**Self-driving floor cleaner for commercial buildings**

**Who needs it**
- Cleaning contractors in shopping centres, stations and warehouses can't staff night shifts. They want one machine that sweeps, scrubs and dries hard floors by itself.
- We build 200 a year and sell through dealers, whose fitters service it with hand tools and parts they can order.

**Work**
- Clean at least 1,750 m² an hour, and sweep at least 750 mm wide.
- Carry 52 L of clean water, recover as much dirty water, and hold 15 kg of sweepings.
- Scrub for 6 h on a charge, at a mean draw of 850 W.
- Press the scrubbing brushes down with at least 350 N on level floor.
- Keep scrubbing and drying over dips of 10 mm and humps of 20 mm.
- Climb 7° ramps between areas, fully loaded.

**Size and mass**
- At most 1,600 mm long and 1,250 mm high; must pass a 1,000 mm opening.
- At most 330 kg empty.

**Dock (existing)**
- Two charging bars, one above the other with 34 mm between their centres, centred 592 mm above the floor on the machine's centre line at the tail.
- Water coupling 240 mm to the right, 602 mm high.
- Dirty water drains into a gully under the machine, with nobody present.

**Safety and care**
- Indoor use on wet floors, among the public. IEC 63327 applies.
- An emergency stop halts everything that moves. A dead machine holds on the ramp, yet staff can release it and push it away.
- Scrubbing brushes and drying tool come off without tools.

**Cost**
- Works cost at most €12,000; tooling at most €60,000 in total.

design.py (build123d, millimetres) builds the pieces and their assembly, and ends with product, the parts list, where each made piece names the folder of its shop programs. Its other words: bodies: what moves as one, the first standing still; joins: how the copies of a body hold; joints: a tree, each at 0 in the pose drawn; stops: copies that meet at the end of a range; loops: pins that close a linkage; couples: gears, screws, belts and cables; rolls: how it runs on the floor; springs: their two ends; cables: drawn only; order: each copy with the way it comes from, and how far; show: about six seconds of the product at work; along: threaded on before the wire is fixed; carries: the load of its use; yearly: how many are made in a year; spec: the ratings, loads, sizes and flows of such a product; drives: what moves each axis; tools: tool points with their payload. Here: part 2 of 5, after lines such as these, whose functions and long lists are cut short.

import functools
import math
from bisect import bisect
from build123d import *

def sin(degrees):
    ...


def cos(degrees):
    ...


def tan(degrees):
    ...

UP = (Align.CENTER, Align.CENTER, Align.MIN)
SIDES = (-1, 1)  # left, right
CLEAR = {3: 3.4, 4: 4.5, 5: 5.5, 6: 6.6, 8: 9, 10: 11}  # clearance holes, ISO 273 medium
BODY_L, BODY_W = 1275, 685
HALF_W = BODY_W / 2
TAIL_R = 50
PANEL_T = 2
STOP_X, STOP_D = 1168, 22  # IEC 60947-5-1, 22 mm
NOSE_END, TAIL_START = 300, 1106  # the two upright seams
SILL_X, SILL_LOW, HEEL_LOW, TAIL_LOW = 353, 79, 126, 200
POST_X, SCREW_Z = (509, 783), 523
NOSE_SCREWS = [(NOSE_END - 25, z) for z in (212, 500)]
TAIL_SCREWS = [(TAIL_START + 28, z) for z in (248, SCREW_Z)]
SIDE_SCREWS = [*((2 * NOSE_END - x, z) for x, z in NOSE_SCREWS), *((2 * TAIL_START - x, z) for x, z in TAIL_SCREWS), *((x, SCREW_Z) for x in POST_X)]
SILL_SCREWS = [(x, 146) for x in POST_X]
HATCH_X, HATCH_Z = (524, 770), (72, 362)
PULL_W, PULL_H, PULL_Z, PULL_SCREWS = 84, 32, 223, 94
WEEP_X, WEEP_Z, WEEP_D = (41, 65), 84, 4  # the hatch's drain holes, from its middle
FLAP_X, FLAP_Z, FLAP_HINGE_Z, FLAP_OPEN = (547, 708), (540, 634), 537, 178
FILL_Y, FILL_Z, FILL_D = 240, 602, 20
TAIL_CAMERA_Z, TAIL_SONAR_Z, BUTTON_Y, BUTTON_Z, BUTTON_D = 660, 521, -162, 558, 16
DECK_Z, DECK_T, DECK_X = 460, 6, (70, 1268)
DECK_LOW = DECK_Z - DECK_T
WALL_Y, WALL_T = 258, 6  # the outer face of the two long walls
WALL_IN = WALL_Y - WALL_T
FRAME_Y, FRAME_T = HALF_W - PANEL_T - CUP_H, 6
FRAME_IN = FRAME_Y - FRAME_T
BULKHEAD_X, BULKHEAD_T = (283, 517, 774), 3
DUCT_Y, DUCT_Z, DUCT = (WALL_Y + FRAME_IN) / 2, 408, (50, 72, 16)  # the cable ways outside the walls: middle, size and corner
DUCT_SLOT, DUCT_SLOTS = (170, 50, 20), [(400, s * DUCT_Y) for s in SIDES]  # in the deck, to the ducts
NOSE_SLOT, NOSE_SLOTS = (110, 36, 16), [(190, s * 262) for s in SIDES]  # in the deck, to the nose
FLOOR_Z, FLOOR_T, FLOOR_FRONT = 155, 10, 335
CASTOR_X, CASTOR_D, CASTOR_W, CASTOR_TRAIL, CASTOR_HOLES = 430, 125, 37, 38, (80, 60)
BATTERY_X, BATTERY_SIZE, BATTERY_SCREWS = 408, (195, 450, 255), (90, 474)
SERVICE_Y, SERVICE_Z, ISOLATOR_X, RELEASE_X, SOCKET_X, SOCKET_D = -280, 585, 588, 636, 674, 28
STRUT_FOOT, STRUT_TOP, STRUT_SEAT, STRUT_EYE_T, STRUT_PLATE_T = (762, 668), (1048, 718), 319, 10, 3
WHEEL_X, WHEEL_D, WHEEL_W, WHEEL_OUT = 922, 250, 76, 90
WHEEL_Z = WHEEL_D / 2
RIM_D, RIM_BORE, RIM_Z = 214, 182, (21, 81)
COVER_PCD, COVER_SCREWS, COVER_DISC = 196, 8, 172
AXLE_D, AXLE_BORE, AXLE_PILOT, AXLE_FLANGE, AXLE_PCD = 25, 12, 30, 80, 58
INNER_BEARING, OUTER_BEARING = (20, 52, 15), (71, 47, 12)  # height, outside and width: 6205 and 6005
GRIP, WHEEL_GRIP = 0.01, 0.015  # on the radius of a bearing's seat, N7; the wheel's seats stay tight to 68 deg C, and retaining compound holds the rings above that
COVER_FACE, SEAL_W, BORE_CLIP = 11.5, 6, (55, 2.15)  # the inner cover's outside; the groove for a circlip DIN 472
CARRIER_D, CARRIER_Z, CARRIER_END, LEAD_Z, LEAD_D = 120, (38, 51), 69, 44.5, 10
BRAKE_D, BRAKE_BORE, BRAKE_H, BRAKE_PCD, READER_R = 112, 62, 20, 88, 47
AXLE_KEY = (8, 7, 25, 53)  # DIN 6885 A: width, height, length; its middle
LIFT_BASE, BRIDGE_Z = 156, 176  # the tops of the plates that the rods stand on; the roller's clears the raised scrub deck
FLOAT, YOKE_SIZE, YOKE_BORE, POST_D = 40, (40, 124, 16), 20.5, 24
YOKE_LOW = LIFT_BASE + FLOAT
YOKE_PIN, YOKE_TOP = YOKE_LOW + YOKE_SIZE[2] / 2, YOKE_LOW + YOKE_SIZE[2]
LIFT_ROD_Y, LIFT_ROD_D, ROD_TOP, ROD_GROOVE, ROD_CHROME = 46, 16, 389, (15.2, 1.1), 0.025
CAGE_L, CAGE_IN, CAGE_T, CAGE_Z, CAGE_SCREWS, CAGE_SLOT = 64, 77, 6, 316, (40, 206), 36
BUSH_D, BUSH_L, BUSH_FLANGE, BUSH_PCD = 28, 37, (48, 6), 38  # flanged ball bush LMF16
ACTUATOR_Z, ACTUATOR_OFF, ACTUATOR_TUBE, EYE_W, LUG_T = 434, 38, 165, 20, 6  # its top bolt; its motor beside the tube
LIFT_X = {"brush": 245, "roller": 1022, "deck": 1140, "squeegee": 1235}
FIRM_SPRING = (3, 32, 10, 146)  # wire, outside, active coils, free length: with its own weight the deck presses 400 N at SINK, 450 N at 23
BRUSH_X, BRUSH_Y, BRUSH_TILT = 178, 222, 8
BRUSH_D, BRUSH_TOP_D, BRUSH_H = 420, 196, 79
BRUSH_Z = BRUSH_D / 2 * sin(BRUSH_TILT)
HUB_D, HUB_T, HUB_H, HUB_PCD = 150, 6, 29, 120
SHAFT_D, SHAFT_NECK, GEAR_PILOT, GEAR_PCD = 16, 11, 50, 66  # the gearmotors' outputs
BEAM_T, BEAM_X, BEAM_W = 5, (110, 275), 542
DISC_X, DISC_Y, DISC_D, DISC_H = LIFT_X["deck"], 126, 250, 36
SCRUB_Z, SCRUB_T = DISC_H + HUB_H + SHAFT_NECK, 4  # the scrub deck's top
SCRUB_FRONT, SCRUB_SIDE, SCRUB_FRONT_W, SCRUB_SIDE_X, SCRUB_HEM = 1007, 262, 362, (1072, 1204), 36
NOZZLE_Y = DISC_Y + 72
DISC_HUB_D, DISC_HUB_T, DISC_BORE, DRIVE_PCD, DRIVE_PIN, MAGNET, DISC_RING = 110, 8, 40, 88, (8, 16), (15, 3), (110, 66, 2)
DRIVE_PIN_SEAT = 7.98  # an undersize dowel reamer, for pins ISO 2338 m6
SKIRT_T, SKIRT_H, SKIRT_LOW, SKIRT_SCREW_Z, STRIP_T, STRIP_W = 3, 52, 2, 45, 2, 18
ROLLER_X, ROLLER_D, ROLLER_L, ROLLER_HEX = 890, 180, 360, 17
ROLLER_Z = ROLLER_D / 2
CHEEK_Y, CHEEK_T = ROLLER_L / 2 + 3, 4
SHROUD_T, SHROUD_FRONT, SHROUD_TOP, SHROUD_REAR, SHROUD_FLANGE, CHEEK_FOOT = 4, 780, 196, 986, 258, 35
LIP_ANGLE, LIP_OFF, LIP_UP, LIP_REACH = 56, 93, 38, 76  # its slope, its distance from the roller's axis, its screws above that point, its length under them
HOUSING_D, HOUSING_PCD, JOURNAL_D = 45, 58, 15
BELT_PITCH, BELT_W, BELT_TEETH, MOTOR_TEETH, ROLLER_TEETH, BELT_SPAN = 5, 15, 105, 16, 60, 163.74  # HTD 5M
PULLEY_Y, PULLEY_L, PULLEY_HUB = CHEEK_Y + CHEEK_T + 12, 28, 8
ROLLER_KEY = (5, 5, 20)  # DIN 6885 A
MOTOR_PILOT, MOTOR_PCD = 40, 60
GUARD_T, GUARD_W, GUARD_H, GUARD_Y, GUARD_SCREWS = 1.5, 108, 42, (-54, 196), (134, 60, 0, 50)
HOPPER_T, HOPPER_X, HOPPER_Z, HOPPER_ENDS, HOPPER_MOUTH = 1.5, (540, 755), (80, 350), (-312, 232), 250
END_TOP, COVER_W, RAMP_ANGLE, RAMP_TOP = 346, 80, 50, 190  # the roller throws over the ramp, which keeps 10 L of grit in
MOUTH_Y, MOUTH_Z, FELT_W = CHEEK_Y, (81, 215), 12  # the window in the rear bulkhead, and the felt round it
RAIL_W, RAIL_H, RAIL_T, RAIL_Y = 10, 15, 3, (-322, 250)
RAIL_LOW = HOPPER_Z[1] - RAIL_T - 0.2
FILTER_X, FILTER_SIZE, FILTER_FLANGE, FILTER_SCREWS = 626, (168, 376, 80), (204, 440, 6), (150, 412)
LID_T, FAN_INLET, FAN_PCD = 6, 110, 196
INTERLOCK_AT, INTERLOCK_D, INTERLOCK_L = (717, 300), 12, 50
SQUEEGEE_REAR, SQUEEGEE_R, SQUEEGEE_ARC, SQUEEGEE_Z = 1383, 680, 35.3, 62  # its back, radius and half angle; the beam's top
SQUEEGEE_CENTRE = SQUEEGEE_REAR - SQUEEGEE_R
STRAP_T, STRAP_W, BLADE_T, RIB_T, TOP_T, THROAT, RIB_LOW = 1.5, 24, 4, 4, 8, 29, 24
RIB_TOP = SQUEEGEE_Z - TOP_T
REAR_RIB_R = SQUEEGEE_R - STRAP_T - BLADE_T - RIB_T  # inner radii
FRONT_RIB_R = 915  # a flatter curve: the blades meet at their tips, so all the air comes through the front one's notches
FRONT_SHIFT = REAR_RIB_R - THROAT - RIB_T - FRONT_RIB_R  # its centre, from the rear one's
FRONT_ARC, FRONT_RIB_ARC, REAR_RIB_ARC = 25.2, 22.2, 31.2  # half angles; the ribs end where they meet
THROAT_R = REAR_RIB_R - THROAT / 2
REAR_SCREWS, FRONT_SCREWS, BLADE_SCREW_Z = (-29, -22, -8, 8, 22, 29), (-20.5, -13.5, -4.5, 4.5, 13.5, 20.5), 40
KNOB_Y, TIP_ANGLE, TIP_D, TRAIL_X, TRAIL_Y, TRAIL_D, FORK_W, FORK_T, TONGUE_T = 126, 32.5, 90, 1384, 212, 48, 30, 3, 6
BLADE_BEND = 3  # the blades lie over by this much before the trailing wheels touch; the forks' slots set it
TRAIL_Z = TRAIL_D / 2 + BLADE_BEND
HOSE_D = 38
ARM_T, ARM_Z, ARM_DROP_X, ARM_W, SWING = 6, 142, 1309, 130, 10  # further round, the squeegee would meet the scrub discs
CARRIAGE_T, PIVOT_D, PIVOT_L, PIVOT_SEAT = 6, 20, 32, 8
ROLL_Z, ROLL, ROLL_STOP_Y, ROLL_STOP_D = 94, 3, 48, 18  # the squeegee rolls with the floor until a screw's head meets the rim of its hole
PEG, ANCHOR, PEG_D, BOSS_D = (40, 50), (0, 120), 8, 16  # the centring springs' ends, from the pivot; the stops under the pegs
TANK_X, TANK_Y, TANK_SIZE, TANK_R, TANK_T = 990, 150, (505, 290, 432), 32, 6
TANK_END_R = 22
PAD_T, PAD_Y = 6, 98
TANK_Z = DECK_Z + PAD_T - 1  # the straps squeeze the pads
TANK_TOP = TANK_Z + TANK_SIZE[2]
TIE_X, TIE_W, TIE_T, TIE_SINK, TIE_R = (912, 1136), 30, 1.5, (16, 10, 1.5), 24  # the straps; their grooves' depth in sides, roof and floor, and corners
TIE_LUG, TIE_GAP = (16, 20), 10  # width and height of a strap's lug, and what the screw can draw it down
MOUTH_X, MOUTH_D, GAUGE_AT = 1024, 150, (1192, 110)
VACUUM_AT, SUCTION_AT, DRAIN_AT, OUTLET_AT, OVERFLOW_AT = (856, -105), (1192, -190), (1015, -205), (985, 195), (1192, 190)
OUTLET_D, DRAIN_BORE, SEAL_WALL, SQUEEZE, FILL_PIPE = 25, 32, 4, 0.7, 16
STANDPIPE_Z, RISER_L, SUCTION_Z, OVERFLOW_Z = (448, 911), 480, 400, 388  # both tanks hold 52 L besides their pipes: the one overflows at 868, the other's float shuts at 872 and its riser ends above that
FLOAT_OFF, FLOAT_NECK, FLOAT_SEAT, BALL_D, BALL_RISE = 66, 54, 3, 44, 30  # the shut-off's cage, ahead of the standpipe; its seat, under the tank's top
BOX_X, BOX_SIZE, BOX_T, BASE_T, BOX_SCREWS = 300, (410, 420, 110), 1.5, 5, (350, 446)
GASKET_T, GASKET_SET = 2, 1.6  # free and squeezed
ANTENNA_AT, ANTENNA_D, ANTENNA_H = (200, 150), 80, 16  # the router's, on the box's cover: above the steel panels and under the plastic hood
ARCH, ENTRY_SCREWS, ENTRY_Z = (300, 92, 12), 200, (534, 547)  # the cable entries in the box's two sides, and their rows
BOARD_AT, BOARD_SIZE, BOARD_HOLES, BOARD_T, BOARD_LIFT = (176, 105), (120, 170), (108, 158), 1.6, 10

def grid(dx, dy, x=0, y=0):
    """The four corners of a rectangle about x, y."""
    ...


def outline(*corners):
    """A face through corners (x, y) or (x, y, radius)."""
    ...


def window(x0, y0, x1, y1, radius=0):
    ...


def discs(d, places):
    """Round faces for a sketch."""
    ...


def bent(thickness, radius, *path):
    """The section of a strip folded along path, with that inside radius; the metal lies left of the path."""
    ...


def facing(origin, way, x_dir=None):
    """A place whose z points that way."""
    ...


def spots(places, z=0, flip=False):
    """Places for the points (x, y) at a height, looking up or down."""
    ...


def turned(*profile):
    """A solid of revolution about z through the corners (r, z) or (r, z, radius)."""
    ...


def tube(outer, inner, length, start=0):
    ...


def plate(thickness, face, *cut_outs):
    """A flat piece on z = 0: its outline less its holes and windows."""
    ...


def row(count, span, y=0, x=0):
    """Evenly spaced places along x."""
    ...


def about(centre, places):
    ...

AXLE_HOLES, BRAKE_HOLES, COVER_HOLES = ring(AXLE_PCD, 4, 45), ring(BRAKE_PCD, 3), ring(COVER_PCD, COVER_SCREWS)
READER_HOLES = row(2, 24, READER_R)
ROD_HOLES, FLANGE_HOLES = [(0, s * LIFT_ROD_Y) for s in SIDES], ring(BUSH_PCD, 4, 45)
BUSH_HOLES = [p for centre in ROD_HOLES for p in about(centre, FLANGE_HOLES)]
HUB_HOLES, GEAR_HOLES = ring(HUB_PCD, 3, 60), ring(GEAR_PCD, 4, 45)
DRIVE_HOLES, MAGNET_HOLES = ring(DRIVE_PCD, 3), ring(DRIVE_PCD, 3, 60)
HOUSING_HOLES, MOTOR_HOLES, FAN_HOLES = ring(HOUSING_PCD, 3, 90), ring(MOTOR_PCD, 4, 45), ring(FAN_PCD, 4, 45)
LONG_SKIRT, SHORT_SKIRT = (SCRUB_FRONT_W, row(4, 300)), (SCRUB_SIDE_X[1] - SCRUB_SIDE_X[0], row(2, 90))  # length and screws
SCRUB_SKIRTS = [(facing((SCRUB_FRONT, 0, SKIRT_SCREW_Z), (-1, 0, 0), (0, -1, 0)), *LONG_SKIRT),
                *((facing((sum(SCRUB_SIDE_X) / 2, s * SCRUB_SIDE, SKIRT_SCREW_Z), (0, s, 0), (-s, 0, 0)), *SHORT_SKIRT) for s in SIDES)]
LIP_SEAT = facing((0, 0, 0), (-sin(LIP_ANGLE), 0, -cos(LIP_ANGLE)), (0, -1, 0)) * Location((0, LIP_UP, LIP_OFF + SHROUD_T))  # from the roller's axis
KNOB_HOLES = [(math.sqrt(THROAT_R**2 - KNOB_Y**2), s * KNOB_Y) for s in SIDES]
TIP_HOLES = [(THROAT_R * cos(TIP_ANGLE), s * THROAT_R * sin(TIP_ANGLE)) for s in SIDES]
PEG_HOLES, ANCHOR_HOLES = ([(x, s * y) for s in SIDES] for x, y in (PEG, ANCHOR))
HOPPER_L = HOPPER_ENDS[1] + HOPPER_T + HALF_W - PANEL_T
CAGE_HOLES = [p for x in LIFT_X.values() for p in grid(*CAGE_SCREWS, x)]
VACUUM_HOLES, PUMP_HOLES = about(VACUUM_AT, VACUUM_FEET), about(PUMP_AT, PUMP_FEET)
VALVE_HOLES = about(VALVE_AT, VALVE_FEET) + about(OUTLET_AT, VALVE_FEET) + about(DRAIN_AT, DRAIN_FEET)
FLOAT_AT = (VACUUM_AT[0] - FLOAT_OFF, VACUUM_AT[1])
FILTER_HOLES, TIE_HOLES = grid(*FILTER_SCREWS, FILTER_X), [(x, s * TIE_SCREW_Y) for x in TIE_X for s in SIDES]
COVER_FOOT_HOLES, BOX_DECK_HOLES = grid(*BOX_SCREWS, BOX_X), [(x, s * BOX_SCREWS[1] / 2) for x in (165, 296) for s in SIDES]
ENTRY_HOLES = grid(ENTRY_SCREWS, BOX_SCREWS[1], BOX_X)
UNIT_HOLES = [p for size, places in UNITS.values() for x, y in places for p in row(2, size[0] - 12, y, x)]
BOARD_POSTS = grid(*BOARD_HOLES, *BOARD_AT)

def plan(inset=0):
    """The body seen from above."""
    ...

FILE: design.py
# ================================================================ Chassis, one weldment
def make_main_deck():
    length, width, _ = BATTERY_SIZE
    face = plan(HALF_W - FRAME_IN) & window(DECK_X[0], -BODY_W, TAIL_START, BODY_W)
    face += outline((TAIL_START - 1, -FRAME_IN), (DECK_X[1], -FRAME_IN, TAIL_R - 10), (DECK_X[1], FRAME_IN, TAIL_R - 10), (TAIL_START - 1, FRAME_IN))
    return plate(DECK_T, face,
                 Pos(BATTERY_X, 0) * RectangleRounded(length + 10, 2 * WALL_IN - 4, 6),
                 Pos(FILTER_X, 0) * RectangleRounded(FILTER_SIZE[0] + 4, FILTER_SIZE[1] + 4, 4),
                 [Pos(at) * RectangleRounded(*DUCT_SLOT) for at in DUCT_SLOTS], [Pos(at) * RectangleRounded(*NOSE_SLOT) for at in NOSE_SLOTS],
                 discs(HOSE_D + 22, [VACUUM_AT, SUCTION_AT, DRAIN_AT, OVERFLOW_AT]), discs(OUTLET_D + 22, [OUTLET_AT]), discs(CLEAR[6], CAGE_HOLES + COVER_FOOT_HOLES[:2]),
                 discs(5, PUMP_HOLES + VALVE_HOLES), discs(6, VACUUM_HOLES + FILTER_HOLES + TIE_HOLES + BOX_DECK_HOLES))  # M5, M6


def wall(*cut_outs):
    face = outline((BULKHEAD_X[0], 182), (FLOOR_FRONT, FLOOR_Z), (BULKHEAD_X[1] - 60, FLOOR_Z, 30), (BULKHEAD_X[1] - 20, SILL_LOW + 1, 10), (WHEEL_X + 75, SILL_LOW + 1, 30),
                   (WHEEL_X + 115, 215, 40), (TAIL_START + 30, 235, 20), (DECK_X[1] - 30, 400, 10), (DECK_X[1] - 30, DECK_LOW), (BULKHEAD_X[0], DECK_LOW))
    windows = [window(320, 215, 485, 420, 25), window(810, 262, 1075, 436, 25), outline((1130, 436, 10), (1130, 290, 10), (1215, 400, 10), (1215, 436, 10))]
    keyhole = Pos(WHEEL_X, WHEEL_Z) * (Circle(AXLE_PILOT / 2) + window(0, -8, 40, 8, 4))  # the wheel comes off with its plug
    return plate(WALL_T, face, windows, keyhole, discs(CLEAR[8], [(WHEEL_X + x, WHEEL_Z + z) for x, z in AXLE_HOLES]), *cut_outs)


def make_left_wall():
    return wall(window(BULKHEAD_X[1] + BULKHEAD_T, 0, BULKHEAD_X[2], RAIL_LOW + RAIL_W + 0.5))


def make_right_wall():
    return wall(discs(CLEAR[4], row(2, 40, PULL_Z, sum(HOPPER_X) / 2)), discs(INTERLOCK_D + 0.5, [INTERLOCK_AT]))


def make_front_bulkhead():
    return plate(BULKHEAD_T, window(-WALL_IN, 184, WALL_IN, DECK_LOW), [window(s * 30, 225, s * 215, 420, 25) for s in SIDES])


def make_middle_bulkhead():
    return plate(BULKHEAD_T, window(-WALL_IN, FLOOR_Z, WALL_IN, DECK_LOW))


def make_rear_bulkhead():
    """The roller throws through its window, whose sill carries the lip."""
    low, high = MOUTH_Z
    return plate(BULKHEAD_T, window(-WALL_IN, low - 13, WALL_IN, DECK_LOW), outline((-MOUTH_Y, low, 1.5), (MOUTH_Y, low, 1.5), (MOUTH_Y, high, 10), (-MOUTH_Y, high, 10)))


def make_battery_floor():
    return plate(FLOOR_T, window(FLOOR_FRONT, -WALL_IN, BULKHEAD_X[1], WALL_IN), discs(8, grid(*CASTOR_HOLES, CASTOR_X) + grid(*BATTERY_SCREWS, BATTERY_X)))  # M8


def make_outrigger():
    half = (FRAME_IN - WALL_Y) / 2
    return plate(BULKHEAD_T, window(-half, 240, half, DECK_LOW), Pos(0, DUCT_Z) * RectangleRounded(*DUCT))


def make_side_frame():
    """The ladder that the panels screw to; its ear takes the hood's strut."""
    top, low = SCREW_Z + 10, DECK_Z - 24
    face = window(NOSE_END - 40, low, TAIL_START + 42, top, 8)
    face += window(NOSE_END - 40, NOSE_SCREWS[0][1] - 16, NOSE_END + 40, top, 8)
    face += window(TAIL_START - 42, TAIL_SCREWS[0][1] - 16, TAIL_START + 42, top, 8)
    for x, z in SILL_SCREWS:
        face += window(x - 11, z - 12, x + 11, top, 4)
    face += outline((STRUT_FOOT[0] - 50, top - 1), (STRUT_FOOT[0] - 16, STRUT_FOOT[1] + 16, 8), (STRUT_FOOT[0] + 16, STRUT_FOOT[1] + 16, 8), (STRUT_FOOT[0] + 50, top - 1))
    windows = [window(a, DECK_Z + 16, b, top - 22, 12) for a, b in ((350, 490), (530, 730), (836, 1055))]
    return plate(FRAME_T, face, windows, discs(8.1, [STRUT_FOOT]), discs(6, NOSE_SCREWS + SIDE_SCREWS + TAIL_SCREWS + SILL_SCREWS))  # M6


def make_strut_spacer():
    return tube(16, 8.1, FRAME_IN - STRUT_SEAT)


def make_hopper_rail():
    """A channel along z, its back on y = 0."""
    with BuildPart() as rail:
        with BuildSketch():
            add(window(-RAIL_W / 2, 0, RAIL_W / 2, RAIL_H))
            add(window(RAIL_T - RAIL_W / 2, RAIL_T, RAIL_W / 2 - RAIL_T, RAIL_H), mode=Mode.SUBTRACT)
        extrude(amount=(RAIL_Y[1] - RAIL_Y[0]) / 2, both=True)
    return rail.part


def make_service_panel():
    """Stands behind the flap with the isolator, the brakes' release key and the charging socket; its face is y = 0."""
    height = SERVICE_Z - DECK_Z
    with BuildPart() as panel:
        with BuildSketch(Plane.YZ):
            add(bent(BULKHEAD_T, BULKHEAD_T, (0, height + 40), (0, 0), (32, 0)))
        extrude(amount=70, both=True)
        with BuildSketch(Plane.XZ):
            for d, x in ((STOP_D, ISOLATOR_X), (BUTTON_D, RELEASE_X), (SOCKET_D, SOCKET_X)):
                add(discs(d + 0.4, [(x - sum(FLAP_X) / 2, height)]))
        extrude(amount=-BULKHEAD_T, mode=Mode.SUBTRACT)
    return panel.part


# ================================================================ Drive wheel: a hub motor on a fixed, hollow axle
def key_seat(key, diameter, z):
    """The room of a parallel key on the +x side of a shaft along z."""
    width, height, length = key[:3]
    with BuildPart(mode=Mode.PRIVATE) as seat:
        with BuildSketch(Plane.YZ.offset(diameter / 2 - key_depth(key))):
            with Locations((0, z)):
                SlotOverall(length, width, rotation=90)
        extrude(amount=height)
    return seat.part


def key_depth(key):
    return {5: 3, 8: 4}[key[0]]  # DIN 6885


def keyway(key, diameter):
    """The hub's groove for that key, on the +x side."""
    return window(0, -key[0] / 2, diameter / 2 - key_depth(key) + key[1] + 0.3, key[0] / 2)


def make_axle():
    r, clip, end = AXLE_D / 2, CARRIER_END, OUTER_BEARING[0] + OUTER_BEARING[2] + 2.5
    with BuildPart() as axle:
        add(turned((AXLE_BORE / 2, -WALL_T), (AXLE_PILOT / 2 - 0.6, -WALL_T), (AXLE_PILOT / 2 - 0.1, 0.5 - WALL_T), (AXLE_PILOT / 2 - 0.1, 0), (AXLE_FLANGE / 2, 0), (AXLE_FLANGE / 2, 10), (15, 10),
                   (15, INNER_BEARING[0] - 0.5), (14.7, INNER_BEARING[0]), (r, INNER_BEARING[0]), (r, clip), (11.95, clip), (11.95, clip + 1.3), (r, clip + 1.3), (r, end - 1),
                   (r - 1, end), (0, end), (0, LEAD_Z + 6), (AXLE_BORE / 2, LEAD_Z + 6)))
        add(key_seat(AXLE_KEY, AXLE_D, AXLE_KEY[3]), mode=Mode.SUBTRACT)
        with Locations(*AXLE_HOLES):
            Cylinder(4, 10, align=UP, mode=Mode.SUBTRACT)  # M8
        with Locations(facing((0, 0, LEAD_Z), (-1, 0, 0))):
            Cylinder(LEAD_D / 2, AXLE_D, align=UP, mode=Mode.SUBTRACT)  # the leads leave the bore here
    return axle.part


def make_stator_carrier():
    """A radial hole brings the leads from the axle to a cross hole. That is open on the inner face, where the phase, Hall and encoder leads come out,
    and meets the brake's leads at the brake's back."""
    low, high = INNER_BEARING[0] + INNER_BEARING[2], CARRIER_END
    r = AXLE_D / 2
    with BuildPart() as carrier:
        add(turned((r + 0.5, low), (18.5, low), (18.5, CARRIER_Z[0]), (CARRIER_D / 2, CARRIER_Z[0]), (CARRIER_D / 2, CARRIER_Z[1] - 1), (CARRIER_D / 2 - 0.5, CARRIER_Z[1]),
                   (18.5, CARRIER_Z[1]), (18.5, high), (r, high), (r, low + 0.5)))
        with BuildSketch(Plane.XY.offset(low)):
            add(keyway(AXLE_KEY, AXLE_D))
            add(discs(5, BRAKE_HOLES) + discs(3, READER_HOLES) + discs(LEAD_D, [(-READER_R, 0)]))  # M5, M3
        extrude(amount=high - low, mode=Mode.SUBTRACT)
        with Locations(facing((0, 0, LEAD_Z), (-1, 0, 0))):
            Cylinder(LEAD_D / 2, CARRIER_D, align=UP, mode=Mode.SUBTRACT)
    return carrier.part


def make_rim():
    r, bore, (low, high) = RIM_D / 2, RIM_BORE / 2, RIM_Z
    with BuildPart() as rim:
        add(turned((bore + 0.5, low), (r - 0.5, low), (r, low + 0.5), (r, high - 0.5), (r - 0.5, high), (bore + 0.5, high), (bore, high - 0.5), (bore, low + 0.5)))
        with Locations(*spots(COVER_HOLES, low), *spots(COVER_HOLES, high, True)):
            Cylinder(2.5, 16, align=UP, mode=Mode.SUBTRACT)  # M5
    return rim.part


def make_inner_cover():
    """Its bearing, between a shoulder and a circlip, locates the wheel."""
    seat, outer, width = INNER_BEARING
    face, spigot, bore, top, (groove, wide) = COVER_FACE, RIM_BORE / 2 - 0.02, outer / 2 - WHEEL_GRIP, seat + width + 2, BORE_CLIP
    with BuildPart() as cover:
        add(turned((bore + 0.5, face), (RIM_D / 2 - 1, face), (RIM_D / 2 - 1, RIM_Z[0]), (spigot, RIM_Z[0]), (spigot, RIM_Z[0] + 1.5), (spigot - 0.5, RIM_Z[0] + 2), (35, RIM_Z[0] + 2),
                   (35, top - 0.5), (34.5, top), (23.5, top), (23.5, seat + width), (bore, seat + width), (bore, seat), (groove / 2, seat), (groove / 2, seat - wide), (bore, seat - wide), (bore, face + 0.5)))
        with Locations(*COVER_HOLES):
            Cylinder(CLEAR[5] / 2, RIM_Z[0], align=UP, mode=Mode.SUBTRACT)
    return cover.part


def make_outer_cover():
    """Its bearing is pressed in on the bench and slides on the axle, with 0.7 of room to the circlip."""
    seat, outer, width = OUTER_BEARING
    inside, spigot, brim = RIM_Z[1] - 2, RIM_BORE / 2 - 0.02, WHEEL_OUT - 4
    with BuildPart() as cover:
        add(turned((outer / 2 + 0.5, seat), (29, seat), (29, inside), (spigot - 0.5, inside), (spigot, inside + 0.5), (spigot, RIM_Z[1]), (RIM_D / 2 - 1, RIM_Z[1]), (RIM_D / 2 - 1, brim),
                   (COVER_DISC / 2 + 2, brim), (COVER_DISC / 2 - 3, WHEEL_OUT), (0, WHEEL_OUT), (0, seat + width + 4), (21, seat + width + 4), (21, seat + width), (outer / 2 - WHEEL_GRIP, seat + width), (outer / 2 - WHEEL_GRIP, seat + 0.5)))
        with Locations(*COVER_HOLES):
            Cylinder(CLEAR[5] / 2, WHEEL_OUT, align=UP, mode=Mode.SUBTRACT)
        with Locations(*spots(BRAKE_HOLES, inside)):
            Cylinder(2, 8, align=UP, mode=Mode.SUBTRACT)  # M4
    return cover.part


# ================================================================ Lift unit: an actuator lifts a yoke, in which the tool hangs by two rods that run in ball bushes
def make_lift_cage():
    """z = 0 is its underside. The actuator comes out forward through the slot in its floor."""
    half, high, foot = CAGE_IN + CAGE_T, DECK_LOW - CAGE_Z, CAGE_SCREWS[1] / 2 + 14
    with BuildPart() as cage:
        with BuildSketch(Plane.YZ):
            add(bent(CAGE_T, CAGE_T, (-foot, high - CAGE_T), (-half, high - CAGE_T), (-half, 0), (half, 0), (half, high - CAGE_T), (foot, high - CAGE_T)))
        extrude(amount=CAGE_L / 2, both=True)
        with BuildSketch():
            add(discs(LIFT_ROD_D + 2, ROD_HOLES) + discs(6, grid(*CAGE_SCREWS)) + discs(4, BUSH_HOLES))  # M6, M4
            with Locations((-CAGE_L / 2, 0)):
                SlotCenterToCenter(CAGE_L, CAGE_SLOT)
        extrude(amount=high, mode=Mode.SUBTRACT)
        with BuildSketch(Plane.XZ):
            add(discs(12, [(0, ACTUATOR_Z - CAGE_Z)]))  # for the key of the actuator's bolt
        extrude(amount=foot, both=True, mode=Mode.SUBTRACT)
    return cage.part


def make_actuator_lug():
    """About its hole; two are welded under the deck for each actuator."""
    top = DECK_LOW - ACTUATOR_Z
    return plate(LUG_T, outline((-22, top), (-12, -12, 8), (12, -12, 8), (22, top)), Circle(4.25))


def guide_rod(foot):
    """Ground, and h6 with its chrome; it hangs in the yoke by a circlip."""
    r, clip, length, (groove, wide) = LIFT_ROD_D / 2 - ROD_CHROME, YOKE_TOP - foot, ROD_TOP - foot, ROD_GROOVE
    return turned((4, 0), (r, 0), (r, clip), (groove / 2, clip), (groove / 2, clip + wide), (r, clip + wide), (r, length - 1), (r - 1, length), (0, length), (0, 22), (4, 20))  # M8


def make_guide_rod():
    return guide_rod(LIFT_BASE)


def make_short_rod():
    return guide_rod(BRIDGE_Z)


def make_yoke():
    with BuildPart() as yoke:
        Box(*YOKE_SIZE)
        with Locations(*ROD_HOLES):
            Hole(LIFT_ROD_D / 2 + 0.25)
        Hole(YOKE_BORE / 2)
        with Locations(facing((0, 0, 0), (1, 0, 0))):
            Cylinder(4, YOKE_SIZE[0], mode=Mode.SUBTRACT)
    return yoke.part


def make_firm_spring():
    return tube(FIRM_SPRING[1], FIRM_SPRING[1] - 2 * FIRM_SPRING[0], YOKE_LOW - SCRUB_Z)


# ================================================================ Side brushes and scrub deck
def make_brush_hub():
    """Carries a side brush under z = 0."""
    r = SHAFT_D / 2
    with BuildPart() as hub:
        add(turned((r, 0), (HUB_D / 2, 0), (HUB_D / 2, HUB_T - 1), (HUB_D / 2 - 1, HUB_T), (20, HUB_T, 3), (20, HUB_H), (r + 0.5, HUB_H), (r, HUB_H - 0.5)))
        with BuildSketch():
            add(keyway(ROLLER_KEY, SHAFT_D))
            add(discs(CLEAR[6], HUB_HOLES))
        extrude(amount=HUB_H, mode=Mode.SUBTRACT)
    return hub.part


def make_disc_hub():
    """A scrub disc goes on under z = 0 by hand: the pilot centres it, three pins drive it and three magnets hold it."""
    r, rim, pilot = SHAFT_D / 2, DISC_HUB_D / 2, DISC_BORE / 2 - 0.3
    with BuildPart() as hub:
        add(turned((r, 0), (13, 0), (13, -6), (pilot - 2, -6), (pilot, -3), (pilot, 0), (rim, 0), (rim, DISC_HUB_T - 1), (rim - 1, DISC_HUB_T), (20, DISC_HUB_T, 3), (20, HUB_H), (r + 0.5, HUB_H), (r, HUB_H - 0.5)))
        with BuildSketch():
            add(keyway(ROLLER_KEY, SHAFT_D))
            add(discs(DRIVE_PIN_SEAT, DRIVE_HOLES))
        extrude(amount=HUB_H, mode=Mode.SUBTRACT)
        with Locations(*MAGNET_HOLES):
            Cylinder(MAGNET[0] / 2 + 0.1, MAGNET[1], align=UP, mode=Mode.SUBTRACT)
    return hub.part


def gear_holes(y):
    """Pilot and screw holes of two gearmotors."""
    return [face for s in SIDES for face in discs(GEAR_PILOT + 0.2, [(0, s * y)]) + discs(CLEAR[5], [(u, v + s * y) for u, v in GEAR_HOLES])]


def make_brush_beam():
    """Its level part hangs on the lift at the origin."""
    seat = Plane(Location((-LIFT_X["brush"], 0, -LIFT_BASE)) * Location((BRUSH_X, 0, BRUSH_Z), (0, -BRUSH_TILT, 0)) * Location((0, 0, BRUSH_H + HUB_H + SHAFT_NECK)))
    front, rear = (x - LIFT_X["brush"] for x in BEAM_X)
    knee = seat.origin.X - seat.origin.Z / tan(BRUSH_TILT)
    with BuildPart() as beam:
        with BuildSketch(Plane.XZ):
            add(bent(BEAM_T, BEAM_T, (rear, 0), (knee, 0), (front, (front - knee) * tan(BRUSH_TILT))))
        extrude(amount=BEAM_W / 2, both=True)
        with BuildSketch(seat):
            add(gear_holes(BRUSH_Y))
            RectangleRounded(56, 2 * BRUSH_Y - 130, 20)
        extrude(amount=-BEAM_T, mode=Mode.SUBTRACT)
        with Locations(*ROD_HOLES):
            Hole(CLEAR[8] / 2)
    return beam.part


def make_scrub_deck():
    """About the middle between the discs, its top on z = 0; three hems take the skirts, and the squeegee's pivot passes the notch."""
    front, side, t = SCRUB_FRONT - DISC_X, SCRUB_SIDE, SCRUB_T
    a, b = (x - DISC_X for x in SCRUB_SIDE_X)
    half = [(front + 2 * t, SCRUB_FRONT_W / 2), (front + 2 * t + 6, SCRUB_FRONT_W / 2), (a, side - 2 * t - 6), (a, side - 2 * t), (b, side - 2 * t), (b, side - 2 * t - 8),
            (DISC_D / 2 + 3, DISC_Y + 50, 50), (DISC_D / 2 + 3, DISC_Y - 42, 20), (58, DISC_Y - 42, 12)]
    with BuildPart() as deck:
        with BuildSketch():
            add(outline(*half, *[(x, -y, *r) for x, y, *r in half[::-1]]))
            add(gear_holes(DISC_Y) + discs(CLEAR[8], ROD_HOLES) + discs(10.5, [(0, s * NOZZLE_Y) for s in SIDES]), mode=Mode.SUBTRACT)
        extrude(amount=-t)
        for place, length, screws in SCRUB_SKIRTS:
            hem = Plane(Location((-DISC_X, 0, -SCRUB_Z)) * place)
            top = SCRUB_Z - SKIRT_SCREW_Z
            with BuildSketch(Plane(hem.origin, x_dir=hem.z_dir, z_dir=-hem.x_dir)):
                add(bent(t, t, (0, SCRUB_HEM - SKIRT_SCREW_Z), (0, top), (-2 * t - 1, top)))
            extrude(amount=length / 2, both=True)
            with BuildSketch(hem):
                add(discs(4, screws))  # M4
            extrude(amount=-t, mode=Mode.SUBTRACT)
    return deck.part


def make_deck_post():
    return tube(POST_D, CLEAR[8], LIFT_BASE - SCRUB_Z)


def skirt(length, screws, below=SKIRT_SCREW_Z - SKIRT_LOW):
    """A rubber skirt about its row of screws."""
    return plate(SKIRT_T, window(-length / 2, -below, length / 2, SKIRT_H + SKIRT_LOW - SKIRT_SCREW_Z, 2), discs(CLEAR[4], screws))


def skirt_strip(length, screws):
    return plate(STRIP_T, RectangleRounded(length - 4, STRIP_W, 3), discs(CLEAR[4], screws))


def make_long_skirt():
    return skirt(*LONG_SKIRT)


def make_short_skirt():
    return skirt(*SHORT_SKIRT)


def make_lip():
    return skirt(*LONG_SKIRT, below=LIP_REACH)


def make_long_strip():
    return skirt_strip(*LONG_SKIRT)


def make_short_strip():
    return skirt_strip(*SHORT_SKIRT)


# ================================================================ Main roller, about its axis as seen from the left
def cheek(*more):
    front, top, rear = SHROUD_FRONT - ROLLER_X, SHROUD_TOP + SHROUD_T + 6 - ROLLER_Z, SHROUD_REAR + SHROUD_T + 4 - ROLLER_X
    tab, shelf, foot, flange = LIFT_X["roller"] + 24 - ROLLER_X, BRIDGE_Z - ROLLER_Z, CHEEK_FOOT - ROLLER_Z, SHROUD_FLANGE - ROLLER_Z
    face = outline((front, foot, 6), (rear, foot, 6), (rear, shelf - 16, 6), (tab, shelf - 16, 4), (tab, shelf + 8, 4), (rear, top, 10), (front + 36, top, 10), (front + 12, flange, 3), (front, flange))
    for extra in more:
        face += extra
    return [face, discs(HOUSING_D, [(0, 0)]), discs(4, HOUSING_HOLES + [(x, SKIRT_SCREW_Z - ROLLER_Z) for x, _ in SHORT_SKIRT[1]])]  # M4


def make_left_cheek():
    return plate(CHEEK_T, *cheek())


def make_right_cheek():
    """Its ear takes the motor, in slots that set the belt's tension."""
    ear = outline((-65, 100), (65, 100), (44, BELT_SPAN + 44, 20), (-44, BELT_SPAN + 44, 20))
    slots = [Pos(x, BELT_SPAN + y) * SlotCenterToCenter(4, CLEAR[5], rotation=90) for x, y in MOTOR_HOLES]
    return plate(CHEEK_T, *cheek(ear), slots, Pos(0, BELT_SPAN) * SlotCenterToCenter(4, MOTOR_PILOT + 0.4, rotation=90), discs(4, grid(*GUARD_SCREWS)))  # M4


def make_belt_guard():
    """z = 0 lies on the right cheek; the origin is on the roller's axis. A key reaches the motor's screws through its four holes and the wall's window."""
    t, half, (low, high), foot = GUARD_T, GUARD_W / 2, GUARD_Y, GUARD_SCREWS[0] / 2 + 8
    with BuildPart() as guard:
        with BuildSketch(Plane.XZ.offset(28)):
            add(bent(t, t, (-foot, 0), (-half, 0), (-half, GUARD_H), (half, GUARD_H), (half, 0), (foot, 0)))
        extrude(amount=4 * t - high - 28)
        with BuildSketch(Plane.YZ):
            add(bent(t, t, (low, 11), (low, GUARD_H), (high, GUARD_H), (high, 4)))
        extrude(amount=half - 4 * t, both=True)
        with Locations(*grid(*GUARD_SCREWS)):
            Cylinder(CLEAR[4] / 2, 4 * t, mode=Mode.SUBTRACT)
        with Locations(*spots(about((0, BELT_SPAN), MOTOR_HOLES), GUARD_H)):
            Cylinder(3, 4 * t, mode=Mode.SUBTRACT)
    return guard.part

def make_shroud():
    """Its front flange and the cheeks' edges slide on the felt round the bulkhead's window."""
    front, top, rear = SHROUD_FRONT - ROLLER_X, SHROUD_TOP - ROLLER_Z, SHROUD_REAR - ROLLER_X
    with BuildPart() as shroud:
        with BuildSketch(Plane.XZ):
            add(bent(SHROUD_T, SHROUD_T, (front, SHROUD_FLANGE - ROLLER_Z), (front, top), (rear, top), (rear, CHEEK_FOOT - ROLLER_Z)))
        extrude(amount=CHEEK_Y, both=True)
        with BuildSketch(Plane.YZ.offset(rear)):
            add(discs(4, [(y, SKIRT_SCREW_Z - ROLLER_Z) for y, _ in LONG_SKIRT[1]]))  # M4
        extrude(amount=SHROUD_T, mode=Mode.SUBTRACT)
    return shroud.part


def make_roller_bridge():
    return plate(CARRIAGE_T, window(SHROUD_REAR + SHROUD_T - LIFT_X["roller"], -CHEEK_Y, 20, CHEEK_Y), discs(CLEAR[8], ROD_HOLES))


def make_lip_bar():
    """Welded on the bulkhead's sill, it keeps the lip at the floor however far the roller is let down, and bridges the gap to the hopper."""
    seat, top = Plane(LIP_SEAT), MOUTH_Z[0] + SHROUD_T - ROLLER_Z
    low = seat.from_local_coords((0, -18, -SHROUD_T))
    with BuildPart() as bar:
        with BuildSketch(Plane.XZ):
            add(bent(SHROUD_T, SHROUD_T, (low.X, low.Z), (low.X - (top - low.Z) / tan(LIP_ANGLE), top), (HOPPER_X[1] + 2 - ROLLER_X, top)))
        extrude(amount=LONG_SKIRT[0] / 2, both=True)
        with BuildSketch(seat):
            add(discs(4, LONG_SKIRT[1]))  # M4
        extrude(amount=-SHROUD_T, mode=Mode.SUBTRACT)
    return bar.part


def make_bearing_housing():
    """z = 0 lies on the cheek's outside; it takes a bearing 6202, with room behind it for the scatter of the welded housing."""
    r, floor = HOUSING_D / 2 - 0.1, 11.4 - CHEEK_T
    with BuildPart() as housing:
        add(turned((18, -CHEEK_T), (r - 0.5, -CHEEK_T), (r, 0.5 - CHEEK_T), (r, 0), (35, 0), (35, 6), (r, 6), (r, 10), (15, 10), (15, floor), (17.5 - GRIP, floor), (17.5 - GRIP, 0.5 - CHEEK_T)))
        with Locations(*HOUSING_HOLES):
            Cylinder(CLEAR[4] / 2, 6, align=UP, mode=Mode.SUBTRACT)
    return housing.part


def make_roller_shaft():
    """Hexagon bar along z with two journals; the longer one takes the pulley."""
    r = JOURNAL_D / 2 + 0.005  # k5
    with BuildPart() as shaft:
        with BuildSketch():
            RegularPolygon(ROLLER_HEX / 2, 6, major_radius=False)
        extrude(amount=CHEEK_Y, both=True)
        add(turned((0, -CHEEK_Y - 13), (r - 0.5, -CHEEK_Y - 13), (r, -CHEEK_Y - 12.5), (r, PULLEY_Y + PULLEY_L - 0.5), (r - 0.5, PULLEY_Y + PULLEY_L), (0, PULLEY_Y + PULLEY_L)))
        add(key_seat(ROLLER_KEY, JOURNAL_D, PULLEY_Y + PULLEY_L / 2), mode=Mode.SUBTRACT)
    return shaft.part


# ================================================================ Hopper, about its middle but for the hatch
def hopper_section(*path):
    return bent(HOPPER_T, HOPPER_T, *[(x - sum(HOPPER_X) / 2, z) for x, z in path])


def make_hopper_pan():
    (front, rear), (low, high) = HOPPER_X, HOPPER_Z
    with BuildPart() as pan:
        with BuildSketch(Plane.XZ):
            add(hopper_section((BULKHEAD_X[1] + BULKHEAD_T + RAIL_T + 1, high), (front, high), (front, low), (rear, low)))
        extrude(amount=HOPPER_L)
    return pan.part


def make_hopper_back():
    """Its mouth faces the roller."""
    middle = -HOPPER_ENDS[1] - HOPPER_T
    with BuildPart() as back:
        with BuildSketch(Plane.XZ):
            add(hopper_section((HOPPER_X[1], HOPPER_Z[0] + 2 * HOPPER_T), (HOPPER_X[1], HOPPER_Z[1]), (BULKHEAD_X[2] - RAIL_T - 1, HOPPER_Z[1])))
        extrude(amount=HOPPER_L)
        with BuildSketch(Plane.YZ):
            add(window(middle - MOUTH_Y, 0, middle + MOUTH_Y, HOPPER_MOUTH, 10))
        extrude(amount=HOPPER_L, mode=Mode.SUBTRACT)
    return back.part


def make_hopper_end():
    half = (HOPPER_X[1] - HOPPER_X[0]) / 2 - HOPPER_T
    return plate(HOPPER_T, window(-half, HOPPER_Z[0] + HOPPER_T, half, END_TOP, 2))


def make_hopper_ramp():
    """It rises from the mouth and is the dam that keeps the sweepings in."""
    return plate(HOPPER_T, window(0, HOPPER_ENDS[0], round((RAMP_TOP - HOPPER_Z[0] - HOPPER_T) / sin(RAMP_ANGLE)), HOPPER_ENDS[1]))


def make_hopper_cover():
    """Shuts the end of the hopper that stands outside the wall."""
    half = (HOPPER_X[1] - HOPPER_X[0]) / 2 - HOPPER_T
    return plate(HOPPER_T, window(-half, 0, half, COVER_W))


def make_hatch():
    middle = sum(HATCH_X) / 2
    face = outline((HATCH_X[0], HATCH_Z[0], 3), (HATCH_X[1], HATCH_Z[0], 3), (HATCH_X[1], HATCH_Z[1], 10), (HATCH_X[0], HATCH_Z[1], 10))
    weeps = discs(WEEP_D, [(middle + s * x, WEEP_Z) for s in SIDES for x in WEEP_X])
    return plate(PANEL_T, face, weeps, Pos(middle, PULL_Z) * RectangleRounded(PULL_W - 5, PULL_H - 5, 2), discs(5.4, row(2, PULL_SCREWS, PULL_Z, middle)))  # for clinch nuts M4


def make_filter_lid():
    return plate(LID_T, RectangleRounded(*FILTER_FLANGE[:2], 10), Circle(FAN_INLET / 2), discs(CLEAR[6], grid(*FILTER_SCREWS)), discs(5, FAN_HOLES))  # M5


# ================================================================ Squeegee, about the centre of its curve
def arc_band(radius, thickness, angle=SQUEEGEE_ARC):
    with BuildSketch(mode=Mode.PRIVATE) as band:
        Circle(radius + thickness)
        Circle(radius, mode=Mode.SUBTRACT)
        add(outline((0, 0), (2 * radius, -2 * radius * tan(angle)), (2 * radius, 2 * radius * tan(angle))), mode=Mode.INTERSECT)
    return band.sketch


def on_arc(radius, angle, z, way=1):
    """A place on the curve, z outward or inward."""
    return facing((radius * cos(angle), radius * sin(angle), z), (way * cos(angle), way * sin(angle), 0), (0, 0, 1))


def curved(radius, thickness, arc, low, high, hole, screws, notches=()):
    """A rolled strip with its row of blade screws."""
    with BuildPart() as strip:
        with BuildSketch(Plane.XY.offset(low)):
            add(arc_band(radius, thickness, arc))
        extrude(amount=high - low)
        with Locations(*(on_arc(radius, angle, BLADE_SCREW_Z) for angle in screws)):
            Cylinder(hole / 2, 4 * thickness, mode=Mode.SUBTRACT)
        for angle in notches:
            with Locations(on_arc(radius, angle, low)):
                Box(20, 6, 4 * thickness, mode=Mode.SUBTRACT)
    return strip.part


def make_rear_rib():
    return curved(REAR_RIB_R, RIB_T, REAR_RIB_ARC, RIB_LOW, RIB_TOP, 4, REAR_SCREWS)  # M4


def make_front_rib():
    return curved(FRONT_RIB_R, RIB_T, FRONT_RIB_ARC, RIB_LOW, RIB_TOP, 4, FRONT_SCREWS)  # M4


def make_rear_blade():
    return curved(REAR_RIB_R + RIB_T, BLADE_T, SQUEEGEE_ARC, 0, RIB_TOP, CLEAR[4], REAR_SCREWS)


def make_front_blade():
    return curved(FRONT_RIB_R - BLADE_T, BLADE_T, FRONT_ARC, 0, RIB_TOP, CLEAR[4], FRONT_SCREWS, notches=range(-21, 22, 6))


def make_rear_strap():
    return curved(SQUEEGEE_R - STRAP_T, STRAP_T, SQUEEGEE_ARC, BLADE_SCREW_Z - STRAP_W / 2, BLADE_SCREW_Z + STRAP_W / 2, CLEAR[4], REAR_SCREWS)


def make_front_strap():
    return curved(FRONT_RIB_R - BLADE_T - STRAP_T, STRAP_T, FRONT_ARC, BLADE_SCREW_Z - STRAP_W / 2, BLADE_SCREW_Z + STRAP_W / 2, CLEAR[4], FRONT_SCREWS)


def make_squeegee_top():
    inner = FRONT_RIB_R + FRONT_SHIFT - BLADE_T - STRAP_T
    return plate(TOP_T, arc_band(inner, SQUEEGEE_R - inner), discs(THROAT - 1, [(THROAT_R, 0)]), discs(8, KNOB_HOLES), discs(6, TIP_HOLES))  # M8, M6


def make_suction_stub():
    return tube(HOSE_D, HOSE_D - 4, 40)


def make_fork_top():
    """About its wheel's axle; its tongue lies on the squeegee."""
    half = [(-68, 11, 4), (-30, 11, 2), (-26, FORK_W / 2 + FORK_T, 2), (11, FORK_W / 2 + FORK_T, 2)]
    return plate(TONGUE_T, outline(*half, *[(x, -y, r) for x, y, r in half[::-1]]))


def make_fork_cheek():
    top = SQUEEGEE_Z - TRAIL_Z
    return plate(FORK_T, outline((-24, top), (-24, -13, 6), (9, -13, 6), (9, top)), SlotCenterToCenter(2 * BLADE_BEND, CLEAR[6], rotation=90))


def make_tip_roller():
    r = TIP_D / 2
    return turned((4.1, 0.2), (10, 0.2), (10, 3), (r, 3, 6), (r, 17, 6), (7.5, 17), (7.5, 9.8), (4.1, 9.8))


def make_swing_arm():
    """About its pivot, its top on z = 0; its leg takes the hub in which the squeegee rolls."""
    leg, axis = ARM_DROP_X - PIVOT_SEAT - ARM_T - LIFT_X["squeegee"], ROLL_Z - ARM_Z
    with BuildPart() as arm:
        with BuildSketch(Plane.XZ):
            add(bent(ARM_T, 2 * ARM_T, (-28, -ARM_T), (leg, -ARM_T), (leg, axis - 26)))
        extrude(amount=ARM_W / 2, both=True)
        with BuildSketch():
            add(discs(32.2, [(0, 0)]) + discs(10.2, PEG_HOLES))
        extrude(amount=-ARM_T, mode=Mode.SUBTRACT)
        with BuildSketch(Plane.YZ.offset(leg)):
            add(discs(32.2, [(0, axis)]) + discs(ROLL_STOP_D, [(ROLL_STOP_Y, axis)]))
        extrude(amount=ARM_T, mode=Mode.SUBTRACT)
    return arm.part


def make_squeegee_carrier():
    """About the swing arm's pivot; its leg carries the pin on which it rolls, and its slotted foot takes the squeegee's two knobs."""
    drop, foot, axis = ARM_DROP_X - LIFT_X["squeegee"], SQUEEGEE_Z - ARM_Z, ROLL_Z - ARM_Z
    knob, stub = (SQUEEGEE_CENTRE + x - LIFT_X["squeegee"] for x in (KNOB_HOLES[0][0], THROAT_R))
    half = [(drop + 19, ARM_W / 2), (drop + 22, ARM_W / 2), (drop + 14, KNOB_Y + 22, 10), (knob + 14, KNOB_Y + 22, 6), (knob + 20, 34, 10), (stub - 27, 26, 10)]
    with BuildPart() as carrier:
        with BuildSketch(Plane.XZ):
            add(bent(ARM_T, ARM_T, (drop, axis + 22), (drop, foot), (drop + 20, foot)))
        extrude(amount=ARM_W / 2, both=True)
        with BuildSketch(Plane.XY.offset(foot)):
            add(outline(*half, *[(x, -y, *r) for x, y, *r in half[::-1]]))
            with Locations(*((knob + 15, s * KNOB_Y) for s in SIDES)):
                SlotCenterToCenter(30, CLEAR[8], mode=Mode.SUBTRACT)
        extrude(amount=ARM_T)
        with BuildSketch(Plane.YZ.offset(drop)):
            add(discs(16.2, [(0, axis)]) + discs(6, [(ROLL_STOP_Y, axis)]))  # M6
        extrude(amount=ARM_T, mode=Mode.SUBTRACT)
    return carrier.part


def make_swing_stop():
    """Welded into the arm, whose top is z = 0."""
    return turned((3, -ARM_T), (5, -ARM_T), (5, 0), (BOSS_D / 2, 0), (BOSS_D / 2, LIFT_BASE - ARM_Z), (3, LIFT_BASE - ARM_Z))  # M6


def make_carriage():
    """Its rear edge meets the arm's two stops at the ends of the swing."""
    rear = PEG[0] * cos(SWING) - PEG[1] * sin(SWING) - BOSS_D / 2
    half = [(-26, 72, 8), (-12, ANCHOR[1] + 12, 8), (12, ANCHOR[1] + 12, 8), (rear, 72, 6)]
    return plate(CARRIAGE_T, outline(*half, *[(x, -y, r) for x, y, r in half[::-1]]), discs(CLEAR[8], ROD_HOLES), discs(16.2, [(0, 0)]), discs(6, ANCHOR_HOLES))  # M6


def make_pivot_pin():
    """z = 0 is the face of its hub."""
    r, seat, clip = PIVOT_D / 2 - 0.02, PIVOT_SEAT, -PIVOT_L - 1.6
    return turned((0, clip - 4), (r - 0.8, clip - 4), (r, clip - 3.2), (r, clip - 1.3), (9.5, clip - 1.3), (9.5, clip), (r, clip), (r, 1.55), (15, 1.55), (15, seat), (8, seat),
                  (8, seat + CARRIAGE_T - 0.5), (7.5, seat + CARRIAGE_T), (0, seat + CARRIAGE_T))


def make_pivot_hub():
    return turned((12, -PIVOT_L), (18, -PIVOT_L), (18, -ARM_T), (16, -ARM_T), (16, 0), (12, 0), (11.5, -0.5), (11.5, 0.5 - PIVOT_L))


# ================================================================ Tanks and the electrics' box
@functools.cache
def tank_body(wall=0):
    """A tank on z = 0 with two grooves that stiffen it against the vacuum and take the straps, and all but run out in its floor; with wall, the room inside."""
    (length, width, height), (side, roof, floor), ramp = TANK_SIZE, TIE_SINK, 10
    flat = TIE_W / 2 + 3 + wall * tan(math.degrees(math.atan2((side + roof) / 2, ramp)) / 2)
    lips, beds = ([x - TANK_X + s * half for x in TIE_X for s in SIDES] for half in (flat + ramp, flat))
    ends, half = [s * (length / 2 - wall) for s in SIDES], width / 2 - wall
    with BuildPart() as body:
        for x in sorted(ends + lips + beds):
            with BuildSketch(Plane.YZ.offset(x)):
                add(window(side - half, wall + floor, half - side, height - wall - roof, TIE_R - wall) if x in beds else window(-half, wall, half, height - wall, TANK_R - wall))
        loft(ruled=True)
        for radius, some in ((8 - wall, lips), (4 + wall, beds), (TANK_END_R - wall, ends)):
            fillet([edge for edge in body.edges().filter_by(Plane.YZ) for x in some if abs(edge.center().X - x) < 0.01], radius)
    return body.part


def tank_openings(side):
    """Each opening of a tank: its place on the outside, the way in and its diameter."""
    below = [(OUTLET_AT, OUTLET_D), (OVERFLOW_AT, HOSE_D)] if side > 0 else [(VACUUM_AT, HOSE_D), (SUCTION_AT, HOSE_D), (DRAIN_AT, HOSE_D)]
    above = [((GAUGE_AT[0], side * GAUGE_AT[1]), FILL_PIPE)] + [(VACUUM_AT, HOSE_D), (FLOAT_AT, FLOAT_NECK)] * (side < 0)
    floor, top = ([((x - TANK_X, y - side * TANK_Y, z), (0, 0, way), d + 2 * SEAL_WALL) for (x, y), d in pipes] for pipes, z, way in ((below, 0, 1), (above, TANK_SIZE[2], -1)))
    top += [((MOUTH_X - TANK_X, 0, TANK_SIZE[2]), (0, 0, -1), MOUTH_D)]
    return floor + top + [((TANK_SIZE[0] / 2, FILL_Y - TANK_Y, FILL_Z - TANK_Z), (-1, 0, 0), FILL_PIPE + 2 * SEAL_WALL)] * (side > 0)


def tank(side):
    with BuildPart() as vessel:
        add(tank_body())
        add(tank_body(TANK_T), mode=Mode.SUBTRACT)
        for at, way, d in tank_openings(side):
            with Locations(facing(at, way)):
                Cylinder(d / 2, 4 * TANK_T, mode=Mode.SUBTRACT)
    return vessel.part


def make_clean_tank():
    return tank(1)


def make_dirty_tank():
    return tank(-1)


def make_tank_strap():
    """Goes over both tanks; z = 0 is the deck."""
    half, high = TANK_Y + TANK_SIZE[1] / 2 - TIE_SINK[0], TANK_TOP - DECK_Z - TIE_SINK[1]
    with BuildPart() as strap:
        with BuildSketch(Plane.YZ):
            add(bent(TIE_T, TIE_R, (-half, TIE_GAP), (-half, high), (half, high), (half, TIE_GAP)))
        extrude(amount=TIE_W / 2, both=True)
    return strap.part


def make_strap_lug():
    """Welded on a strap's end; a long screw draws it toward the deck, whatever the height of the moulded tanks."""
    width, height = TIE_LUG
    return plate(height, Rectangle(width, width), Circle(CLEAR[6] / 2))


def make_tank_pad():
    return plate(PAD_T, RectangleRounded(TANK_SIZE[0] - 50, 30, 5))


def make_standpipe():
    return tube(HOSE_D, HOSE_D - 4, STANDPIPE_Z[1] - STANDPIPE_Z[0])


def make_riser():
    """The dirty tank's inlet, and the clean tank's overflow."""
    return tube(HOSE_D, HOSE_D - 4, RISER_L)


def in_box(places):
    return about((-BOX_X, 0), places)


def make_base_plate():
    """Carries the electrics, spreads their heat and shuts the battery well."""
    return plate(BASE_T, RectangleRounded(BOX_SIZE[0] + 30, BOX_SCREWS[1] + 24, 8), discs(12, in_box(grid(*CAGE_SCREWS, LIFT_X["brush"]))), discs(CLEAR[6], in_box(BOX_DECK_HOLES)),
                 discs(4, in_box(UNIT_HOLES + COVER_FOOT_HOLES + ENTRY_HOLES)), discs(3, in_box(BOARD_POSTS)))  # M4, M3


def make_box_gasket():
    return plate(GASKET_T, RectangleRounded(BOX_SIZE[0] + 14, BOX_SCREWS[1] + 24, 8), RectangleRounded(BOX_SIZE[0] - 16, BOX_SIZE[1] - 16, 6), discs(12, in_box(BOX_DECK_HOLES)),
                 discs(CLEAR[4], in_box(COVER_FOOT_HOLES + ENTRY_HOLES)))


def make_box_cover():
    """Its two arches go over the cable entries, so it lifts off with the looms in place."""
    (length, width, height), t, (wide, high, radius) = BOX_SIZE, BOX_T, ARCH
    with BuildPart() as cover:
        with BuildSketch(Plane.YZ):
            add(bent(t, t, (-width / 2 - 24, 0), (-width / 2, 0), (-width / 2, height), (width / 2, height), (width / 2, 0), (width / 2 + 24, 0)))
        extrude(amount=length / 2, both=True)
        with BuildSketch(Plane.XZ):
            add(window(-wide / 2, -20, wide / 2, high, radius))
        extrude(amount=width, both=True, mode=Mode.SUBTRACT)
        with Locations(*in_box(COVER_FOOT_HOLES)):
            Cylinder(CLEAR[4] / 2, 4 * t, mode=Mode.SUBTRACT)
        with Locations(*spots(in_box([ANTENNA_AT]), height)):
            Cylinder(BUTTON_D / 2 + 0.2, 4 * t, mode=Mode.SUBTRACT)
    return cover.part


def make_box_end():
    _, width, height = BOX_SIZE
    return plate(BOX_T, outline((-width / 2, 0), (width / 2, 0), (width / 2, height, BOX_T), (-width / 2, height, BOX_T)))


def make_controller_board():
    return plate(BOARD_T, RectangleRounded(*BOARD_SIZE, 3), discs(3.2, grid(*BOARD_HOLES)))


# ================================================================ Bought: fasteners, bearings and seals
HEADS = {"ISO4762": {3: (5.5, 3), 4: (7, 4), 5: (8.5, 5), 6: (10, 6), 8: (13, 8)}, "ISO7380": {3: (5.7, 1.65), 4: (7.6, 2.2), 5: (9.5, 2.75), 6: (10.5, 3.3)},
         "ISO4017": {6: (10, 4), 8: (13, 5.3)}, "TAPPING": {2.9: (5.5, 2.4), 4.2: (8, 3.5)}}  # across and high
CIRCLIPS = {16: (1, 3.7, 2.2, 1.7, 3.4, 15.2, 3.3), 20: (1.2, 4, 2.6, 2, 4, 19, 3.6), 25: (1.2, 4.4, 3, 2, 4, 23.9, 4.2)}  # DIN 471: thickness, lug, back, plier hole, lug width, groove and gap


def rod(d, low, high):
    return turned((0, low), (d / 2, low), (d / 2, high), (0, high))


def block(x0, y0, z0, x1, y1, z1, radius=0):
    """A block between two corners, its upright edges rounded."""
    with BuildPart(mode=Mode.PRIVATE) as part:
        with BuildSketch(Plane.XY.offset(z0)):
            add(window(x0, y0, x1, y1, radius))
        extrude(amount=z1 - z0)
    return part.part


def hexagon(flats, low, high):
    with BuildPart(mode=Mode.PRIVATE) as part:
        with BuildSketch(Plane.XY.offset(low)):
            RegularPolygon(flats / 2, 6, major_radius=False)
        extrude(amount=high - low)
    return part.part


def spigot(d, start, way, length):
    """A round stub from a point."""
    return Solid.make_cylinder(d / 2, length, Plane(start, z_dir=way))


def body(*solids, less=(), holes=()):
    """The outside of a bought part: solids, less others and its holes (diameter, places, from z, to z)."""
    with BuildPart(mode=Mode.PRIVATE) as part:
        add(list(solids))
        for solid in [*less, *(spigot(d, (x, y, low), (0, 0, 1), high - low) for d, places, low, high in holes for x, y in places)]:
            add(solid, mode=Mode.SUBTRACT)
    return part.part


@functools.cache
def make_screw(standard, d, length):
    wide, high = HEADS[standard][d]
    shank = [(0, -length), (d / 2 - 0.5, -length), (d / 2, 0.5 - length), (d / 2, 0)]
    if standard == "ISO4017":
        return body(turned(*shank, (0, 0)), hexagon(wide, 0, high))
    head = [(wide / 2, high - 0.3), (wide / 2 - 0.3, high)] if standard == "ISO4762" else [(wide / 2, 0.15 * high), (0.4 * wide, 0.65 * high), (0.24 * wide, high)]
    return body(turned(*shank, (wide / 2, 0), *head, (0, high)), less=[hexagon(0.38 * wide, 0.4 * high, high)])


def make_nut(d, flats, high):
    return body(hexagon(flats, 0, high), less=[rod(d, 0, high)])


def make_shoulder_screw():
    return body(turned((0, -11), (3, -11), (3, 0), (3.98, 0), (3.98, 10), (6.5, 10), (6.5, 15.5), (0, 15.5)), less=[hexagon(4, 12.2, 16)])


def make_dowel(d, length):
    r = d / 2 + 0.005  # m6
    return turned((0, 0), (r - 0.8, 0), (r, 0.8), (r, length - 0.8), (r - 0.8, length), (0, length))


def make_clinch_nut():
    return turned((2, -0.9), (2.7, -0.9), (2.7, 0), (3.95, 0), (3.95, 2), (2, 2))


def make_e_clip():
    return body(tube(12, 6, 0.7), less=[block(-2.6, -7, 0, 2.6, 0, 0.7)])


def make_circlip(shaft):
    thickness, lug, back, hole, wide, groove, gap = CIRCLIPS[shaft]
    inner, apart = groove / 2, (gap + wide) / 2
    with BuildPart() as clip:
        with BuildSketch() as flat:
            with Locations((0, 0.2 * back)):
                Circle(inner + 0.8 * back)
            with Locations((-apart, -0.6 * inner), (apart, -0.6 * inner)):
                Rectangle(wide, inner + lug, align=(Align.CENTER, Align.MAX))
            Circle(inner + lug, mode=Mode.INTERSECT)
            Circle(inner, mode=Mode.SUBTRACT)
            Rectangle(gap, inner + 2 * lug, align=(Align.CENTER, Align.MAX), mode=Mode.SUBTRACT)
            fillet(flat.vertices(), 0.15 * back)
            add(discs(hole, row(2, 2 * apart, -math.sqrt((inner + lug - hole) ** 2 - apart**2))), mode=Mode.SUBTRACT)
        extrude(amount=thickness)
    return clip.part


def make_bore_circlip():
    """DIN 472, 52 x 2"""
    r, lug, back, gap = BORE_CLIP[0] / 2, 6.7, 4.7, 8
    with BuildPart() as clip:
        with BuildSketch():
            Circle(r)
            with Locations((0, -0.2 * back)):
                Circle(r - 0.8 * back, mode=Mode.SUBTRACT)
            add(window(-gap / 2 - lug, -r, gap / 2 + lug, lug + 1.5 - r))
            Circle(r, mode=Mode.INTERSECT)
            add([window(-gap / 2, -r, gap / 2, 0), *discs(2.5, row(2, gap + lug, 4.6 - r))], mode=Mode.SUBTRACT)
        extrude(amount=2)
    return clip.part


def make_guide_bush():
    """z = 0 is the face of its flange."""
    (flange, thick), r, bore = BUSH_FLANGE, BUSH_D / 2, LIFT_ROD_D / 2 + 0.02
    bush = turned((bore + 0.5, 0), (flange / 2, 0), (flange / 2, thick), (r, thick), (r, BUSH_L - 0.5), (r - 0.5, BUSH_L), (bore + 0.5, BUSH_L), (bore, BUSH_L - 0.5), (bore, 0.5))
    return body(bush, holes=[(CLEAR[4], FLANGE_HOLES, 0, thick), (7.5, FLANGE_HOLES, 0, 4.1)])


def make_key(key):
    with BuildPart() as part:
        with BuildSketch():
            SlotOverall(key[2], key[0])
        extrude(amount=key[1])
        chamfer(part.edges().group_by(Axis.Z)[0] + part.edges().group_by(Axis.Z)[-1], 0.3)
    return part.part


def make_inner_ring(bore, outside, width):
    r, land = bore / 2, bore / 2 + 0.16 * (outside - bore)
    return turned((r + 0.5, 0), (land, 0), (land, width), (r + 0.5, width), (r, width - 0.5), (r, 0.5))
